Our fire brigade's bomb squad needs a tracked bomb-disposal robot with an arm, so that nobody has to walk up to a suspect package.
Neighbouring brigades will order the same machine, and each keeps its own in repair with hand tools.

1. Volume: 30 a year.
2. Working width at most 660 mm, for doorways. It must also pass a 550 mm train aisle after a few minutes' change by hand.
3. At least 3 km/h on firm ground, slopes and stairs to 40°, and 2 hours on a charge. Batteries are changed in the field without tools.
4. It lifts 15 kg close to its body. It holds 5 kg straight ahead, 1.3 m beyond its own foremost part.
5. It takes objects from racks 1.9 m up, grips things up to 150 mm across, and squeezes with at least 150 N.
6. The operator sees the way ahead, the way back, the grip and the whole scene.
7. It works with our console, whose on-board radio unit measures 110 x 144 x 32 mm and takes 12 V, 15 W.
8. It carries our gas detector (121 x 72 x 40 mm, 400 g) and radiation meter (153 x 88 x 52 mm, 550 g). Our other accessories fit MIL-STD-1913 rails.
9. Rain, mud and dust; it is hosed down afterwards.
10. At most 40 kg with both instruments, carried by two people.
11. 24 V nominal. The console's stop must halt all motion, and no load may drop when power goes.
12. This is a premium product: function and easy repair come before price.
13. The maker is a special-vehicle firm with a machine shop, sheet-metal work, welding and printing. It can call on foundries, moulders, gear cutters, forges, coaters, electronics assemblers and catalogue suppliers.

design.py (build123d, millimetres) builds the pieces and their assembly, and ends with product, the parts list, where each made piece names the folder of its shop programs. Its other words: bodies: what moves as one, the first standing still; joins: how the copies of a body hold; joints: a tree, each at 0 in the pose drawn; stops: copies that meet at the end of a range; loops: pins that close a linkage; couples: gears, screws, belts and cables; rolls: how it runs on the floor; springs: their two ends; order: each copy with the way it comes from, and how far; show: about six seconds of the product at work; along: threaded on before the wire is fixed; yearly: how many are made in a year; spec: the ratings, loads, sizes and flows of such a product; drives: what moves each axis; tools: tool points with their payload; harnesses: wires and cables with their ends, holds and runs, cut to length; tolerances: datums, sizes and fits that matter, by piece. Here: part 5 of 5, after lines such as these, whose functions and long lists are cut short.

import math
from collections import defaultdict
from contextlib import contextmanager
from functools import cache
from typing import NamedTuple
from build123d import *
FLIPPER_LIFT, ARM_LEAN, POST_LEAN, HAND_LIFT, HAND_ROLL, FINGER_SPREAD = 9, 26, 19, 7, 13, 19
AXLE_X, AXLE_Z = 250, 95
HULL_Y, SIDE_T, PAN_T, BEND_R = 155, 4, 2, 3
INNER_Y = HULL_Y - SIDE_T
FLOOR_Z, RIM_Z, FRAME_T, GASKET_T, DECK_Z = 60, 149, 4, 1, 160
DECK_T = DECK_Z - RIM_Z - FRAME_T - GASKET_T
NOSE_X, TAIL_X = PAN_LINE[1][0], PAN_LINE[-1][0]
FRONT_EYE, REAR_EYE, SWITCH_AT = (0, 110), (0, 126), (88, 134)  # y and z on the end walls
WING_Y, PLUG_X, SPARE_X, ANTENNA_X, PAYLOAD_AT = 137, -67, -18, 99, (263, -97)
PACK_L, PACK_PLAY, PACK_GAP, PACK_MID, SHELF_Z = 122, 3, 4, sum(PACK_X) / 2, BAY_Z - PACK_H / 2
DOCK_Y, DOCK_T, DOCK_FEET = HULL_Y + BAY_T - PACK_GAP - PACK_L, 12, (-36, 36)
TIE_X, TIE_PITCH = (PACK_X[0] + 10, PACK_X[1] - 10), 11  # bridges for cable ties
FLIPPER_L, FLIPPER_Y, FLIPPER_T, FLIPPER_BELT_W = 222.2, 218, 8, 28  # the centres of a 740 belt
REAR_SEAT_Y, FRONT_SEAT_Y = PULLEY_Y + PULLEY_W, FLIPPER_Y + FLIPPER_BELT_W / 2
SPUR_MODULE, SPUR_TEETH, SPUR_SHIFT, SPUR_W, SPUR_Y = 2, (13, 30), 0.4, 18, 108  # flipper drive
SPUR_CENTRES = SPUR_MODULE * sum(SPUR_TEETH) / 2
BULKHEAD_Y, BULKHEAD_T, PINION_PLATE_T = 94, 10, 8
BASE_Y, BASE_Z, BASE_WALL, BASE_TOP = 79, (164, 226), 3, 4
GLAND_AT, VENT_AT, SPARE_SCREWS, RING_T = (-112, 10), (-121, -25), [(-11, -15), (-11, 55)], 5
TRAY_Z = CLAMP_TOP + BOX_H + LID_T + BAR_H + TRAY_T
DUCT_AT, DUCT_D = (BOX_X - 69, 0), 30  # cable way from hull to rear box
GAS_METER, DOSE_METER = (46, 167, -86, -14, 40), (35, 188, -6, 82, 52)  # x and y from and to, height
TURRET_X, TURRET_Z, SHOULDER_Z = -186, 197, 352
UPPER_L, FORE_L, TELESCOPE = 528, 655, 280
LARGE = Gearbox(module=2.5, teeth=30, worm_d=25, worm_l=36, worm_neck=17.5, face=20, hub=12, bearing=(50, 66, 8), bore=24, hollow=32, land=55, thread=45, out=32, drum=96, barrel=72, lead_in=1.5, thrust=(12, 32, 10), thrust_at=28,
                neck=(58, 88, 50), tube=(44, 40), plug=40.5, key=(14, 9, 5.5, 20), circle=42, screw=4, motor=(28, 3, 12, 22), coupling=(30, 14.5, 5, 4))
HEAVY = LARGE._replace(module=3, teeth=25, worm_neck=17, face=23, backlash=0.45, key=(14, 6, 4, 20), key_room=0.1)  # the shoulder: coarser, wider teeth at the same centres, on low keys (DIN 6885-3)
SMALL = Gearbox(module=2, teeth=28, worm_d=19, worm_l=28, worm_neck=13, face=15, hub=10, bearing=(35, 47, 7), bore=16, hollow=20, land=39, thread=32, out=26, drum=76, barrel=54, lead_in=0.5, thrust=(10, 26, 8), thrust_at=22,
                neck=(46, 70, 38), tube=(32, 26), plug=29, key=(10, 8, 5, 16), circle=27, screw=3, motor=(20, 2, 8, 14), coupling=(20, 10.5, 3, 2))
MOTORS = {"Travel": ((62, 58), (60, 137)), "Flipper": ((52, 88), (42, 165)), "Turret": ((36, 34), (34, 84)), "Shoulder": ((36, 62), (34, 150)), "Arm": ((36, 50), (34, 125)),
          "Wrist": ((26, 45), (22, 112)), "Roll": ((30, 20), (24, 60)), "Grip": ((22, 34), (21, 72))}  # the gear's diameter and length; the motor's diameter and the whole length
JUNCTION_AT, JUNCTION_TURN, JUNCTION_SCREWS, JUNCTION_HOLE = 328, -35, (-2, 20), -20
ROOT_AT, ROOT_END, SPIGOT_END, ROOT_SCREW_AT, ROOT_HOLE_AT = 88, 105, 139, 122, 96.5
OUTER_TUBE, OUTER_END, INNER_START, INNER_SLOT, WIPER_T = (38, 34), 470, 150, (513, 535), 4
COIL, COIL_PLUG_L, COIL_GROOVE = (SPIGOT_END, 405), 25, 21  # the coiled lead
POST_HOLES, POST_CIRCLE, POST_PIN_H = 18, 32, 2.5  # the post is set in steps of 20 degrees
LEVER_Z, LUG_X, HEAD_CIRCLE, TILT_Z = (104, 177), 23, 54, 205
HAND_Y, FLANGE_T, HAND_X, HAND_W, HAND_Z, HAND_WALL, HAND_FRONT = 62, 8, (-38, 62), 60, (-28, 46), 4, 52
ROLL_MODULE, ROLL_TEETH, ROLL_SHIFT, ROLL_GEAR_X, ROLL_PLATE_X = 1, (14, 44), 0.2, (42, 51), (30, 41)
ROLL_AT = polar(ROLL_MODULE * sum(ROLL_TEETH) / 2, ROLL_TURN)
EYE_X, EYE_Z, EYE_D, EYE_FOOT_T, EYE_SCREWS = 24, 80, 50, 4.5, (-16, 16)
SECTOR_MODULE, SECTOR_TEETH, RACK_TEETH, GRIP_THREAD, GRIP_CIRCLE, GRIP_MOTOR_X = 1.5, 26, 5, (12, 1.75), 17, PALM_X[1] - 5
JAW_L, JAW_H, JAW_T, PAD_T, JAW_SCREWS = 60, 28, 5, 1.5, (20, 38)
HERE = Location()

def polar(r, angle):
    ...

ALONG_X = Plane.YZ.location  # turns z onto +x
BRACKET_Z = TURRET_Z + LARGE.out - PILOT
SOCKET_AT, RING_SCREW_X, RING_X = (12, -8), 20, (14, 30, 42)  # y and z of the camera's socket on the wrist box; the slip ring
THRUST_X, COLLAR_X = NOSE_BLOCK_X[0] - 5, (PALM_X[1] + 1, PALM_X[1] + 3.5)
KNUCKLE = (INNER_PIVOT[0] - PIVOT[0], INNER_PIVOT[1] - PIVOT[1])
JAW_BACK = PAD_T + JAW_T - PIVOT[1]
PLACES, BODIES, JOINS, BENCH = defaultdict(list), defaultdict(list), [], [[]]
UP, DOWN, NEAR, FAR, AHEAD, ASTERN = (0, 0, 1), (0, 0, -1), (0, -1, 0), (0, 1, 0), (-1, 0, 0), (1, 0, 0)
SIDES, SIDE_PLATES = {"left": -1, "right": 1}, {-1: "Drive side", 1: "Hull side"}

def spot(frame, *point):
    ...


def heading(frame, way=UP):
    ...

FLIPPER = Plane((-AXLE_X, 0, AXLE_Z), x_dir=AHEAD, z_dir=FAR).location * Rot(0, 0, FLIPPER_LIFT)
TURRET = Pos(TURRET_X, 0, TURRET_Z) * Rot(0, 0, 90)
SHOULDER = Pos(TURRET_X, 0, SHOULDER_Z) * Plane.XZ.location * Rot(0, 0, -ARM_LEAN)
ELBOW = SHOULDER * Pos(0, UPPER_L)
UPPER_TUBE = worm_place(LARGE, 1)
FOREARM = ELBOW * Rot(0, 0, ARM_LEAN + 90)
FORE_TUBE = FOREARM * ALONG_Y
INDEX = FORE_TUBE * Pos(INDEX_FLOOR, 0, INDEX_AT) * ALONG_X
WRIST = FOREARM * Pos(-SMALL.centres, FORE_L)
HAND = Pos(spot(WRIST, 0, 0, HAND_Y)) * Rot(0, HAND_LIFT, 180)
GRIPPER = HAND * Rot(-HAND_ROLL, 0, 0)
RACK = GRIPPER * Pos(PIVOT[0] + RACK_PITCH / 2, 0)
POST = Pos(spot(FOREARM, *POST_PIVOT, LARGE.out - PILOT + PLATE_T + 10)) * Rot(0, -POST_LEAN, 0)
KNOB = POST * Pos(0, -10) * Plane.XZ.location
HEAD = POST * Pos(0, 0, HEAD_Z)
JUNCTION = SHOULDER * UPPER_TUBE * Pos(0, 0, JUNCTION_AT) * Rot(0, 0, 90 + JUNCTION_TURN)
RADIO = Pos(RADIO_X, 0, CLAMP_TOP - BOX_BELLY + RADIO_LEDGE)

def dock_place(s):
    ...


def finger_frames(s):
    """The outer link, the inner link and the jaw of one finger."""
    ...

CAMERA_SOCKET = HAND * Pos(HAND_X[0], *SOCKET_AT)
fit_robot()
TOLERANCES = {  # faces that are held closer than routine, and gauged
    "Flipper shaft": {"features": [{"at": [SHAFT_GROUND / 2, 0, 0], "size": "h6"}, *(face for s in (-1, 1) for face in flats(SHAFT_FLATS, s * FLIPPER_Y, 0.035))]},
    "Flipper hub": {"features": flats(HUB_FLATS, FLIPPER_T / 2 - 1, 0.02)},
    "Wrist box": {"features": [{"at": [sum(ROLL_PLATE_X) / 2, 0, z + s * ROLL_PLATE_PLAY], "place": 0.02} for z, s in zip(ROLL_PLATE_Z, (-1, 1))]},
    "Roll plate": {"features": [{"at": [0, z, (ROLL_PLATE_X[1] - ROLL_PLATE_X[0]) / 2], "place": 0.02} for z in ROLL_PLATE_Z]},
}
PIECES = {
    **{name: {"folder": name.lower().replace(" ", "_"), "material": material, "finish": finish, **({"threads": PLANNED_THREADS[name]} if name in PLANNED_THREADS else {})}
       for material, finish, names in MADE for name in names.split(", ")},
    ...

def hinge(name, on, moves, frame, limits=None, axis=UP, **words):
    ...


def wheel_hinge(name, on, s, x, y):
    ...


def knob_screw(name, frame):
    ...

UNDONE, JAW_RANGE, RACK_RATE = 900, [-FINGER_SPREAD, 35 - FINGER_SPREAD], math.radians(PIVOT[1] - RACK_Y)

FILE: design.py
JOINTS = [
    hinge("flippers", "hull", "flippers", FLIPPER, [-100, 100]),
    hinge("flipper pinion", "hull", "flipper pinion", Pos(SPUR_CENTRES - AXLE_X, -BULKHEAD_Y, AXLE_Z), axis=FAR),
    *(joint for side, s in SIDES.items() for joint in (
        wheel_hinge(f"{side} drive", "hull", s, AXLE_X, HULL_Y),
        wheel_hinge(f"{side} idler", "flippers", s, -AXLE_X, REAR_SEAT_Y),
        hinge(f"{side} tip", "flippers", f"{side} tip", FLIPPER * Pos(FLIPPER_L, 0, s * FLIPPER_Y), axis=DOWN),
        wheel_hinge(f"{side} front wheel", "flippers", s, -AXLE_X, FRONT_SEAT_Y))),
    hinge("turret", "hull", "turret", TURRET, [-180, 180]),
    hinge("shoulder", "turret", "upper arm", SHOULDER, [-60, 150]),
    hinge("elbow", "upper arm", "forearm", ELBOW, [-55, 224], DOWN),  # from the forearm lying on the shoulder drum to its root meeting the worm housing
    knob_screw("index knob", INDEX),
    {"name": "telescope", "type": "slide", "on": "forearm", "moves": "telescope", "at": spot(FORE_TUBE, 0, 0, OUTER_END), "axis": AHEAD, "range": [0, TELESCOPE],
     "after": {"index knob": UNDONE}, "holds_by": ["Index knob-1", "Inner tube-1"]},
    hinge("wrist", "telescope", "hand", WRIST, [HAND_LIFT - 90, HAND_LIFT + 90]),
    hinge("wrist roll", "hand", "gripper", HAND * Pos(HAND_X[1], 0), axis=ASTERN),
    hinge("roll pinion", "hand", "roll pinion", HAND * Pos(ROLL_PLATE_X[0], *ROLL_AT), axis=ASTERN),
    hinge("turret worm", "hull", "turret worm", TURRET * Pos(LARGE.centres, 0), axis=FAR),
    hinge("shoulder worm", "upper arm", "shoulder worm", SHOULDER * Pos(LARGE.centres, 0), axis=FAR),
    hinge("elbow worm", "upper arm", "elbow worm", ELBOW * Pos(LARGE.centres, 0), axis=FAR),
    hinge("wrist worm", "telescope", "wrist worm", WRIST * Pos(SMALL.centres, 0), axis=FAR),
    hinge("grip screw", "gripper", "grip screw", GRIPPER * Pos(THRUST_X, 0), axis=ASTERN),
    {"name": "rack", "type": "slide", "on": "gripper", "moves": "rack", "at": spot(RACK), "axis": heading(RACK, ASTERN)},
    *(joint for side, s in SIDES.items() for outer, inner, jaw in [finger_frames(s)] for joint in (
        hinge("jaws" if s < 0 else "right finger", "gripper", f"{side} finger", outer, JAW_RANGE if s < 0 else None),
        hinge(f"{side} stay", "gripper", f"{side} stay", inner),
        hinge(f"{side} jaw", f"{side} finger", f"{side} jaw", jaw))),
    knob_screw("post knob", KNOB),
    {"name": "post", "type": "turn-slide", "on": "forearm", "moves": "post", "at": spot(POST), "axis": NEAR, "range": {"turn": [-60, 40], "slide": [0, POST_PIN_H + 0.5]},
     "after": {"post knob": UNDONE, "post.slide": POST_PIN_H + 0.5}, "holds_by": ["Post foot-1", "Dowel 4x10-1"]},
    hinge("camera pan", "post", "camera yoke", HEAD * Pos(0, 0, 60), [-170, 170]),
    hinge("camera tilt", "camera yoke", "camera", HEAD * Pos(0, 53, TILT_Z), [-90, 30], FAR),
]
COUPLES = [
    {"follows": "flipper pinion", "drive": "flippers", "ratio": -SPUR_TEETH[1] / SPUR_TEETH[0], "between": ["Flipper pinion-1", "Flipper gear-1"]},
    *(couple for k, side in enumerate(SIDES, 1) for couple in (
        {"follows": f"{side} idler", "drive": f"{side} drive", "between": [f"Track pulley-{2 * k}", f"Track pulley-{2 * k - 1}"], "belt": f"Track-{k}"},
        {"follows": f"{side} tip", "drive": f"{side} idler", "between": [f"Tip pulley-{k + 1}", f"Inner hub-{k}"], "belt": f"Flipper belt-{k}"},
        {"follows": f"{side} front wheel", "drive": f"{side} tip", "between": [f"Outer hub-{k}", f"Tip pulley-{3 * k - 2}"], "belt": f"Flipper belt-{k}"})),
    {"follows": "turret worm", "drive": "turret", "ratio": -LARGE.teeth, "between": ["Worm-1", "Worm wheel-1"]},
    {"follows": "shoulder worm", "drive": "shoulder", "ratio": HEAVY.teeth, "between": ["Shoulder worm-1", "Shoulder wheel-1"]},
    {"follows": "elbow worm", "drive": "elbow", "ratio": LARGE.teeth, "between": ["Worm-2", "Worm wheel-2"]},
    {"follows": "wrist worm", "drive": "wrist", "ratio": -SMALL.teeth, "between": ["Wrist worm-1", "Wrist wheel-1"]},
    {"follows": "roll pinion", "drive": "wrist roll", "ratio": -ROLL_TEETH[1] / ROLL_TEETH[0], "between": ["Roll pinion-1", "Roll gear-1"]},
    {"follows": "rack", "drive": "jaws", "ratio": RACK_RATE, "between": ["Rack nut-1", "Finger sector-1"]},
    {"follows": "grip screw", "drive": "rack", "ratio": -360 / GRIP_THREAD[1], "between": ["Grip screw-1", "Rack nut-1"]},
    {"follows": "right finger", "drive": "rack", "ratio": 1 / RACK_RATE, "between": ["Finger sector-2", "Rack nut-1"]},
]


def drive(joint, motor, rated, peak, speed, copy=1):
    return {"joint": joint, "by": [f"{motor}-{copy}", f"{motor} shaft-{copy}"], "rated": rated, "peak": peak, "speed": speed, "brake": True}


DRIVES = [  # the worms pass 47% of the torque, the shoulder's steeper one 51%, the jaws' screw 30%, the spur pairs 97%
    drive("left drive", "Travel motor", 20, 40, 600), drive("right drive", "Travel motor", 20, 40, 600, 2),
    drive("flippers", "Flipper motor", 100, 120, 20),
    drive("turret", "Turret motor", 45, 66, 25), drive("shoulder", "Shoulder motor", 190, 240, 10), drive("elbow", "Arm motor", 130, 200, 15),
    drive("wrist", "Wrist motor", 52, 70, 15), drive("wrist roll", "Roll motor", 10, 14, 60),
    drive("jaws", "Grip motor", 54, 74, 5),  # 180 N of grip, 250 at peak; their brake is the self-locking screw
    {"joint": "camera pan", "by": ["Pan base-1", "Pan yoke-1"], "rated": 2, "peak": 3, "speed": 60, "brake": True},  # pan and tilt hold by self-locking gears
    {"joint": "camera tilt", "by": ["Pan yoke-1", "Zoom camera-1"], "rated": 2, "peak": 3, "speed": 60, "brake": True},
]


# ================================================================ wiring
# PACK      21 to 29.4 V, 2 x 20 A   each pack has its fuse and its relay; the second is joined only when it is within 0.5 V of the first
# VKEY      1 A      from both packs through diodes and the main switch: the relay coils and the controller
# VBAT      40 A     behind the pack relays; a small relay charges VMOT from it through a resistor before the stop relay closes
# +24V      7.5 A    from VBAT: converters 1.9 A, flipper sensor, main camera 0.7 A, two spare sockets of 1 A
# VMOT      40 A     behind the stop relay, which the console's stop opens; if VMOT stays up, the pack relays open too. Main switch and watchdog open them all
# VMOT_L/R  15 A     three half bridges for each travel motor (10 A); the controller reads their current, and holds it to 20 A for two seconds
# VBRAKE    1 A      the travel brakes
# VSERVO    20 A     for the CAN servos with their own drivers, encoders and brakes
# VFLIP     4 A      from VSERVO: the flippers, 2.5 A
# VARM      15 A     from VSERVO, on two contacts a pole: turret 2.5 A (VTURRET), shoulder and elbow 4.2 A each, wrist, roll, jaws and gripper camera 3.5 A
# +12V      2 A      the radio alone, 1.3 A
# AUX12     2 A      driving cameras 0.6 A, payload socket 1 A
# +5V       0.5 A    Hall sensors and logic, from a converter that bears 72 V
# VARM, its branches and every outside socket have a fuse that resets itself.
# The arm's bus: far deck socket, gland, arm board, turret slip ring, shoulder shaft, junction box, elbow shaft, coiled lead, wrist shaft, roll slip ring.
BUS = ["VARM", "GND", "CANH", "CANL"]
PHASES = [tag + phase for tag in "LR" for phase in "UVW"]
PINOUTS = {
    "servo": BUS, "flipper servo": ["VFLIP", *BUS[1:]], "turret servo": ["VTURRET", *BUS[1:]], "arm": [*BUS, *BUS[:2], "VIDEO4", "VGND"], "forearm": [*BUS, "VIDEO4", "VGND"],
    "gripper camera": ["VARM", "GND", "VIDEO4", "VGND"], "sensor": ["+24V", *BUS[1:]], "main camera": ["VCAM", *BUS[1:], "VIDEO3", "VGND"], "payload": ["VPAY", "GND", "DATA"],
    "front camera": ["AUX12", "GND", "VIDEO1", "VGND"], "rear camera": ["AUX12", "GND", "VIDEO2", "VGND"],
    "radio": ["+12V", *BUS[1:], "VIDEO1", "VIDEO2", "VIDEO3", "VIDEO4", "VGND"],
    "main switch": ["VFUSED", "VKEY"], "power link": ["+24V", "GND", "GND", "GND", "VSERVO", "VSERVO"],
    "signal link": ["+5V", "GND", "RUN", "ENABLE", "RELEASE", "GND", "USE_L", "USE_R", *(f"PWM_{one}" for one in PHASES), *(f"HALL_{one}" for one in PHASES),
                    "SENSE_L", "SENSE_R", "LEVEL_L", "LEVEL_R", "LEVEL_BAT", "LEVEL_MOT", "CHARGE", "VKEY"],
    **{f"{side} {use}": nets for side, tag in zip(SIDES, "LR") for use, nets in (
        ("pack", ["GND", f"PACK_{tag}"]), ("motor", [f"MOTOR_{tag}{phase}" for phase in "UVW"]), ("spare socket", [f"VSPARE_{tag}", *BUS[1:]]),
        ("brake and sensors", ["VBRAKE", f"BRAKE_{tag}", "+5V", "GND", *(f"HALL_{tag}{phase}" for phase in "UVW")]))},
}
COLOURS = {"GND": "black", "CANH": "yellow", "CANL": "green", "VGND": "brown", "VIDEO": "white", "HALL": "blue", "PWM": "grey", "V": "red", "+": "red", "AUX": "red", "PACK": "red", "MOTOR": "orange"}
POWER = ("VARM", "VSERVO", "VFLIP", "VTURRET", "VBRAKE", "VFUSED", "VKEY", "VCAM", "VPAY", "VSPARE", "AUX", "GND", "+", "PACK", "MOTOR", "BRAKE")
SCREENED = [(("CAN",), "2x0.08 screened twisted pair robot cable", 2.2), (("VIDEO", "VGND"), "2x0.08 micro coax 75 ohm robot cable", 1.4)]
ARM_AMPS = {"turret": 2.5, "shoulder": 4.2, "elbow": 4.2, "forearm": 3.5}
HARNESSES = []


def colour(net):
    return next((name for start, name in COLOURS.items() if net.startswith(start)), "violet")


def socket(board, ref, **words):
    return {"board": f"{board} board-1", "ref": ref, "keyed": "labelled, and cut to reach this socket only", **words}


def terminal(copy, by, frame, at, out, row=None, **words):
    return {"on": copy, "by": by, "at": spot(frame, *at), "out": heading(frame, out), **({"row": heading(frame, row)} if row else {}), **words}


def hold(frame, at, along, **words):
    return {"at": spot(frame, *at), "along": heading(frame, along), **words}


def wires(nets, a, b, amps, power="AWG24 silicone", signal="AWG26 silicone"):
    return [[net, f"{a}.{k}", f"{b}.{k}", f"{size} {colour(net)}", amps if net.startswith(POWER) else 0.05] for k, net in enumerate(nets, 1) if (size := power if net.startswith(POWER) else signal)]


def cores(use, amps):
    return [[net, str(k), str(k), colour(net), amps if net.startswith(POWER) else 0.05] for k, net in enumerate(PINOUTS[use], 1)]

def screened(first, second, a, b):
    """The bus in a screened twisted pair and the picture in a coax, between plugs of these two pinouts."""
    pins = lambda starts: [[net, str(PINOUTS[first].index(net) + 1), str(k), colour(net), 0.05] for k, net in enumerate(PINOUTS[second], 1) if net.startswith(starts)]
    return [{"kind": kind, "d": d, "from": a, "to": b, "cores": pins(starts)} for starts, kind, d in SCREENED if pins(starts)]


def lead(name, after, use, amps, a, b, way, power="AWG24 silicone", signal="AWG26 silicone", cover="twisted", cable=None):
    """A harness of one run. way: the free lengths, points and holds between its two ends. Without a signal wire, the signals are screened."""
    holds = {f"h{k}": one for k, one in enumerate(way) if isinstance(one, dict)}
    run = ["a", *(f"h{k}" if isinstance(one, dict) else one for k, one in enumerate(way)), "b"]
    harness = {"name": name, **({"after": after} if after else {}), "ends": {"a": a, "b": b}, "holds": holds}
    if cable:
        harness.update(runs=[run], cables=[{"kind": cable[0], "d": cable[1], "from": "a", "to": "b", **({"cores": cores(use, amps)} if use in PINOUTS else {"amps": amps})}])
    else:
        harness.update(runs=[{"via": run, "cover": cover} if cover else run], wires=wires(PINOUTS[use], "a", "b", amps, power, signal), cables=[] if signal else screened(use, use, "a", "b"))
    HARNESSES.append(harness)


def wire_hull():
    last, under, (front, rear) = "Thumb screw-2", DECK_Z - 11.5, TIE_X
    tied = lambda x, lane, r=2.5: hold(HERE, (x, lane * TIE_PITCH, SHELF_Z + r), ASTERN, tie="Battery shelf-1")
    on_motor = lambda k, y: hold(Pos(AXLE_X, y, AXLE_Z) * Rot(0, -40, 0), (0, 0, 32.5), ASTERN, by="tape", on=f"Travel motor-{k}")
    for k, (side, s) in enumerate(SIDES.items(), 1):
        title, motor = side.title(), Pos(AXLE_X - 30, 0, AXLE_Z)
        lead(f"{title} pack", last, f"{side} pack", 19, terminal(f"Battery dock-{k}", "lead", dock_place(s), (0, -DOCK_T / 2, 26), UP, ASTERN, pitch=5.5), socket("Drive", f"J{k}"),
             [150, [50, s * 38, 143], [110, s * 22, 135]], "AWG12 PTFE", cover=None)
        lead(f"{title} motor", last, f"{side} motor", 10, terminal(f"Travel motor-{k}", "lead", motor, (0, s * 62, 0), AHEAD, FAR, pitch=3), socket("Drive", f"J{k + 3}"), [70, [203, s * 64, 122]], "AWG14 PTFE", cover=None)
        lead(f"{title} brake and sensors", last, f"{side} brake and sensors", 0.3, terminal(f"Travel motor-{k}", "lead", motor, (0, s * 44, 0), AHEAD, FAR, pitch=1.5), socket("Drive", f"J{k + 5}"), [58], cable=("7x0.14 PTFE cable", 3.6))
        lead(f"{title} spare socket", last, f"{side} spare socket", 1, socket("Control", f"J{k + 9}"), terminal(f"Deck socket-{k + 2}", "lead", HERE, (SPARE_X, s * (WING_Y - 7), under), (0, -s, 0), ASTERN, pitch=1.8),
             [170, [-90, s * 76, 132], [-48, s * 90, 149]], cable=("4x0.34 twisted pair cable", 4.6))
    lead("Main switch", last, "main switch", 0.3, socket("Drive", "J3"), terminal("Main switch-1", "solder", HERE, (TAIL_X - 16, *SWITCH_AT), AHEAD, FAR, pitch=4), [125, [160, 72, 112], on_motor(2, 88), 48], "AWG18 silicone")
    lead("Power link", last, "power link", 8.5, socket("Drive", "J8"), socket("Control", "J1"), [75, tied(rear, -2, 4), 128, tied(front, -2, 4), 80], "AWG16 PTFE")
    lead("Signal link", last, "signal link", 0.1, socket("Drive", "J9"), socket("Control", "J2"), [130, [140, -45, 112], tied(rear, -1, 4), 128, tied(front, -1, 4), 75], cable=("28x0.08 PTFE cable", 6))
    lead("Payload socket", last, "payload", 1, socket("Control", "J12"), terminal("Payload socket-1", "lead", HERE, (PAYLOAD_AT[0] - 5, PAYLOAD_AT[1], under), AHEAD, FAR, pitch=1.5),
         [80, tied(front, 0), 128, tied(rear, 0), 150, [160, -10, 112], on_motor(1, -42), 110, [240, -60, 138], [228, -88, 146]], cable=("3x0.25 cable", 3.6))
    lead("Rear camera", last, "rear camera", 0.3, socket("Control", "J5"), terminal("Driving camera-2", "lead", HERE, (TAIL_X - 11, *REAR_EYE), AHEAD, FAR, pitch=1.5),
         [70, tied(front, 2), 128, tied(rear, 2), 150, on_motor(2, 42), 70], "AWG26 silicone", None, "braid")
    lead("Front camera", last, "front camera", 0.3, socket("Control", "J4"), terminal("Driving camera-1", "lead", HERE, (NOSE_X + 11, *FRONT_EYE), ASTERN, FAR, pitch=1.5),
         [75, hold(HERE, (SPUR_CENTRES - AXLE_X, -14, AXLE_Z + 28), AHEAD, by="tape", on="Flipper motor-1"), 95, [-255, -4, 122]], "AWG26 silicone", None, "braid")
    lead("Flipper motor", last, "flipper servo", 2.5, socket("Control", "J6"), terminal("Flipper motor-1", "lead", HERE, (SPUR_CENTRES - AXLE_X + 20.5, 57, AXLE_Z), ASTERN, FAR, pitch=2), [50], "AWG22 silicone")
    lead("Flipper sensor", last, "sensor", 0.1, socket("Control", "J7"), terminal("Flipper sensor-1", "lead", HERE, (31 - AXLE_X, INNER_Y - 7, AXLE_Z), ASTERN, UP, pitch=1.5), [130], cable=("4x0.25 twisted pair cable", 4))
    for k, (use, amps, power, s) in enumerate((("main camera", 0.7, "AWG22 silicone", -1), ("arm", sum(ARM_AMPS.values()) / 2, "AWG18 PTFE", 1)), 1):
        lead(f"Socket of the {use}", last, use, amps, socket("Control", f"J{k + 7}", **({"amps": 8.5} if s > 0 else {})),
             terminal(f"Deck socket-{k}", "solder", HERE, (PLUG_X, s * WING_Y, DECK_Z - 14), DOWN, ASTERN, pitch=1.7), [148, [-110, s * 115, 105]], power, None, "braid")
    duct = lambda x, y, z: [DUCT_AT[0] + x, DUCT_AT[1] + y, z]
    lead("Radio", "Radio-1", "radio", 1.3, socket("Control", "J3", after=last), terminal("Radio-1", "JST PH 9", RADIO, (-55, 0, 20), AHEAD, FAR),
         [65, {**tied(front, 1), "after": last}, 215, [30, 0, 112], duct(0, 0, 150), duct(8, 0, 181)], cable=("9x0.25 screened PTFE cable", 4.8))
    for k, (side, s) in enumerate(SIDES.items(), 1):
        lead(f"{side.title()} antenna", "Radio-1", "aerial", 0.2, terminal(f"Antenna socket-{k}", "lead", HERE, (ANTENNA_X, s * (WING_Y - 5), under), (0, -s, 0)), terminal("Radio-1", "SMA", RADIO, (-55, s * 40, 20), AHEAD),
             [75, hold(HERE, (94, s * 62, DECK_Z - DECK_T - 1.2), (0, -s, 0), by="tape", on="Deck-1", after="Payload socket-1"), 148, duct(4, s * 20, 142), duct(0, s * 8, 160), duct(8, s * 22, 184)], cable=("coax RG178", 1.8))


def wire_arm():
    turret, tube, trunk = Pos(TURRET_X, 0, BRACKET_Z), SHOULDER * UPPER_TUBE, sum(ARM_AMPS.values()) / 2
    beyond, on_tube = trunk - ARM_AMPS["turret"] / 2, lambda at, turn: hold(tube * Rot(0, 0, turn), (25.5, 0, at), UP, tie="Upper arm tube-1")
    tail = lambda size, motor: size.motor_at + MOTORS[motor][1][1]
    coiled = lambda frame, r, z, rise, quarters: [spot(frame, *polar(r, 90 * k), z + rise * k) for k in range(quarters)]
    plug = lambda k, s: terminal(f"Deck socket-{k}", "M17 8", HERE, (PLUG_X, s * WING_Y, DECK_Z + 59), UP, drawn=f"Plug-{k + 1}", keyed=f"insert turned to key position {k}")
    port = lambda s, pins: terminal("Junction box-1", f"push-pull {pins}", JUNCTION, (31, 0, s * 30), (0, 0, s), amps=7)
    gland = lambda z: hold(HERE, (*GLAND_AT, BASE_Z[1] + z), DOWN, by="Gland-1")
    HARNESSES.append({
        "name": "Arm feed", "after": "@turret gearbox",
        "ends": {"a": plug(2, 1), "strip": {"by": "strip", "at": [*GLAND_AT, BASE_Z[1] - 14], "along": DOWN}, "b": socket("Arm", "J1", amps=8.5, fitted_in_place=True)},
        "holds": {"nut": gland(20), "thread": gland(-8)},
        "runs": [{"via": ["a", 395, [-60, 137, 285], [-8, 132, 328], [40, 100, 336], [14, 56, 312], [-43, 46, 298], [-88, 32, 286], "nut"], "dressed": True},
                 ["nut", 28, "thread", 6, "strip"], ["strip", 95, "b"]],
        "cables": [{"kind": "8x0.75 screened PTFE cable", "d": 6, "from": "a", "to": "strip", "cores": cores("arm", trunk)}],
        "wires": wires(PINOUTS["arm"], "strip", "b", trunk, "AWG18 PTFE", "AWG24 PTFE")})
    lead("Turret motor", "@turret gearbox", "turret servo", ARM_AMPS["turret"], socket("Arm", "J2"),
         terminal("Turret motor-1", "lead", TURRET, (LARGE.centres - 16.5, 8 - tail(LARGE, "Turret"), 0), AHEAD, FAR, pitch=2), [95], "AWG22 silicone")
    lead("Turret slip ring", "Turret slip ring-1", "arm", beyond, socket("Arm", "J3", amps=8.5), terminal("Turret slip ring-1", "lead", HERE, (TURRET_X + 5, 0, BASE_Z[0] + 3), ASTERN, FAR, pitch=1.4),
         [128, [-130, -12, 168]], "AWG20 PTFE", None, None)
    lead("Shoulder", "@forearm", "arm", beyond, terminal("Turret slip ring rotor-1", "lead", HERE, (TURRET_X, 0, BASE_Z[0] + 58), UP, ASTERN, pitch=2), port(-1, 8),
         [185, spot(turret, 0, 14, 29), spot(turret, 0, 44, 36), spot(turret, 0, 56, 100), hold(SHOULDER, (0, 0, -LARGE.back), UP, by="Grommet-1"),
          250, [-180, -52, 355], [-140, -64, 378], [-107, -46, 415], on_tube(160, 90), 110], "AWG20 PTFE", None, "sleeve")
    for name, motor, z, out, s, way in (("shoulder", "Shoulder motor-1", tail(LARGE, "Shoulder"), UP, -1, [265, spot(JUNCTION, 17, 0, -35), *coiled(JUNCTION, 15, -50, -2, 10)]),
                                        ("elbow", "Arm motor-1", UPPER_L - tail(LARGE, "Arm"), DOWN, 1, [175, *coiled(JUNCTION * Rot(0, 0, 90), 12, -24, -3, 7)])):  # each reaches out of the tube to its motor
        lead(f"{name.title()} motor", f"@{name} motor", "servo", ARM_AMPS[name], terminal("Junction box-1", "lead", JUNCTION, (22, 0, JUNCTION_HOLE + 3.5 * s), AHEAD, FAR, pitch=1.5),
             terminal(motor, "Micro-Fit 2x2", tube, (0, 0, z), out, ASTERN), way, "AWG20 PTFE", "AWG26 PTFE")
    lead("Elbow", "@forearm", "forearm", ARM_AMPS["forearm"], port(1, 6), terminal("Coil socket-1", "push-pull 6", FORE_TUBE, (0, 10.5, ROOT_HOLE_AT), FAR),
         [400, [35, 22, 722], [75, 42, 720], [108, 8, 726], [84, -40, 737], [46, -62, 760], [44, -74, 805], hold(ELBOW, (0, 0, -LARGE.back), DOWN, by="Grommet-2"),
          170, spot(FOREARM, 0, 15, -70), spot(FOREARM, 0, 80, -80)], "AWG22 PTFE", None, "sleeve")
    coil = lambda y: terminal("Coil plug-1", "lead", FORE_TUBE, (0, y, COIL[1] + COIL_PLUG_L), UP, ASTERN, pitch=1.5)
    lead("Wrist motor", "Coil plug-1", "servo", 1.7, coil(-4), terminal("Wrist motor-1", "JST PH 4", FORE_TUBE, (0, 0, FORE_L - tail(SMALL, "Wrist")), DOWN, ASTERN),
         [92, *coiled(FORE_TUBE, 7, COIL[1] + COIL_PLUG_L + 10, 3, 7)], "AWG24 PTFE", "AWG28 PTFE", None)
    HARNESSES.append({
        "name": "Wrist", "after": "Angle socket-1",
        "ends": {"coil": coil(9), "roll": terminal("Roll motor-1", "JST PH 4", HAND, (-22, ROLL_AT[0], ROLL_AT[1] - 11.5), DOWN, ASTERN, fitted_in_place=True),
                 "eye": terminal("Angle socket-1", "JST GH 4", CAMERA_SOCKET, (6, 0, 0), ASTERN, UP, fitted_in_place=True)},
        "holds": {"shaft": hold(WRIST, (0, 0, -SMALL.back), UP, by="Wrist grommet-1"), "fork": hold(HAND, (-3, -22, -1), FAR)},
        "runs": [["coil", 270, spot(FORE_TUBE, 0, 12.6, INNER_SLOT[0] - 30), spot(FORE_TUBE, 0, 12.8, INNER_SLOT[0]), spot(FORE_TUBE, 0, 22, INNER_SLOT[1]), spot(FORE_TUBE, -6, 44, INNER_SLOT[1] + 40), spot(WRIST, 6, -25, -50), "shaft"],
                 ["shaft", 60, "fork"], ["fork", 52, "roll"], ["fork", 50, "eye"]],
        "wires": [*wires(BUS[:2], "coil", "roll", 1.8, "AWG26 PTFE"), *wires(BUS[:2], "roll", "eye", 0.2, "AWG28 PTFE")],
        "cables": [*screened("forearm", "servo", "coil", "roll"), *screened("forearm", "gripper camera", "coil", "eye")]})
    lead("Roll slip ring", "Circlip 25-1", "servo", 1, terminal("Roll slip ring-1", "lead", HAND, (RING_X[0], 0, 0), AHEAD, UP, pitch=1.2),
         terminal("Roll motor-1", "JST GH 4", HAND, (-6, ROLL_AT[0], ROLL_AT[1] - 12), DOWN, ASTERN), [32], "AWG26 PTFE", "AWG28 PTFE", None)
    lead("Grip motor", "@palm", "servo", 1, terminal("Roll slip ring rotor-1", "JST GH 4", GRIPPER, (RING_X[2], 0, 0), ASTERN, UP), terminal("Grip motor-1", "lead", GRIPPER, (GRIP_MOTOR_X - MOTORS["Grip"][1][1], 0, 0), AHEAD, UP, pitch=1.2),
         [68, *coiled(GRIPPER * ALONG_X, 7, ROLL_GEAR_X[1] + 5, 1, 4)], "AWG26 PTFE", "AWG28 PTFE", None)
    lead("Gripper camera", "Gripper camera-1", "gripper camera", 0.2, terminal("Gripper camera-1", "mould", HAND, (EYE_X - 62, 0, EYE_Z), AHEAD), terminal("Angle socket-1", "M17 4", CAMERA_SOCKET, (-14, 0, 62), UP, drawn="Plug-1"),
         [165, [-520, -52, 866], [-492, -72, 864], [-520, -92, 866]], cable=("4x0.14 screened cable", 3))
    lead("Main camera", None, "main camera", 0.7, plug(1, -1), terminal("Pan base-1", "mould", HEAD, (33, 0, 22), ASTERN),
         [560, [-78, -150, 268], [-115, -190, 315], [-160, -200, 360], [-172, -170, 400], [-150, -120, 460], [-130, -60, 475], on_tube(175, 55),
          250, [-52, -40, 600], [-20, -52, 648], on_tube(400, 90), 475, [40, -84, 770], [54, -100, 867], [40, -78, 961], [5, -60, 1060]], "AWG20 silicone", None, "sleeve")
    lead("Detector", None, "payload", 1, terminal("Gas detector-1", "mould", HERE, (GAS_METER[1], -50, TRAY_Z + 28), ASTERN), terminal("Payload socket-1", "M8 3", HERE, (*PAYLOAD_AT, DECK_Z + 27), UP, drawn="Payload plug-1"),
         [185, [214, -55, 250], [268, -70, 240], [290, -88, 212]], cable=("3x0.14 cable", 3))


wire_hull()
wire_arm()
product = {
    "name": "Tracked EOD robot with arm",
    "yearly": 30,
    "pieces": PIECES,
    "bodies": dict(BODIES),
    "joins": JOINS,
    "joints": JOINTS,
    "couples": COUPLES,
    "loops": [{"between": [f"{side} stay", f"{side} jaw"], "at": spot(finger_frames(s)[2], *KNUCKLE), "axis": heading(GRIPPER)} for side, s in SIDES.items()],
    "stops": [{"joint": "telescope", "at": at, "between": ["Inner tube-1", "Guide screw-1"]} for at in (0, TELESCOPE)],
    "springs": [{"copy": "Coiled lead-1", "from": ["forearm", spot(FORE_TUBE, 0, 0, COIL[0])], "to": ["telescope", spot(FORE_TUBE, 0, 0, COIL[1])]}],  # a coiled cable that follows the telescope, and drives nothing
    "drives": DRIVES,
    "tools": [{"on": "Palm block-1", "at": spot(GRIPPER, 335, 0, 0), "payload_kg": 5}],  # at full reach ahead, propped on the flippers; it is 15 kg close to the hull, and at full reach sideways 1.5 kg tips it
    "rolls": {"along": AHEAD, "wheels": [["left drive", "Tyre-1"], ["left front wheel", "Tyre-2"], ["right drive", "Tyre-3"], ["right front wheel", "Tyre-4"]]},
    "harnesses": HARNESSES,
    "tolerances": TOLERANCES,
    "order": BENCH[0],
    "show": [
        {"move": {"roll": 300, "flippers": 40, "camera pan": 40}, "seconds": 1.2},
        {"move": {"turret": 25, "shoulder": 70, "elbow": 42, "wrist": -10, "jaws": 16, "flippers": -15, "camera pan": 0, "camera tilt": 15}, "seconds": 1.8},
        {"move": {"jaws": -10}, "seconds": 0.6},
        {"move": {"turret": -40, "shoulder": 10, "elbow": 5, "wrist": 0, "wrist roll": 90, "camera tilt": 0}, "seconds": 1.8},
        {"move": {"roll": 0, "turret": 0, "shoulder": 0, "elbow": 0, "wrist roll": 0, "flippers": 0}, "seconds": 1.2},
    ],
    "spec": {
        "grams": 38000 + 1450,
        "volts": 24,
        "run_hours": 2,
        "loads": [{"on": f"Jaw plate-{k}", "newtons": 74, "way": DOWN, "at": spot(finger_frames(s)[2], JAW_L / 2, JAW_BACK - JAW_T)} for k, s in enumerate(SIDES.values(), 1)],  # 15 kg in the jaws
    },
}
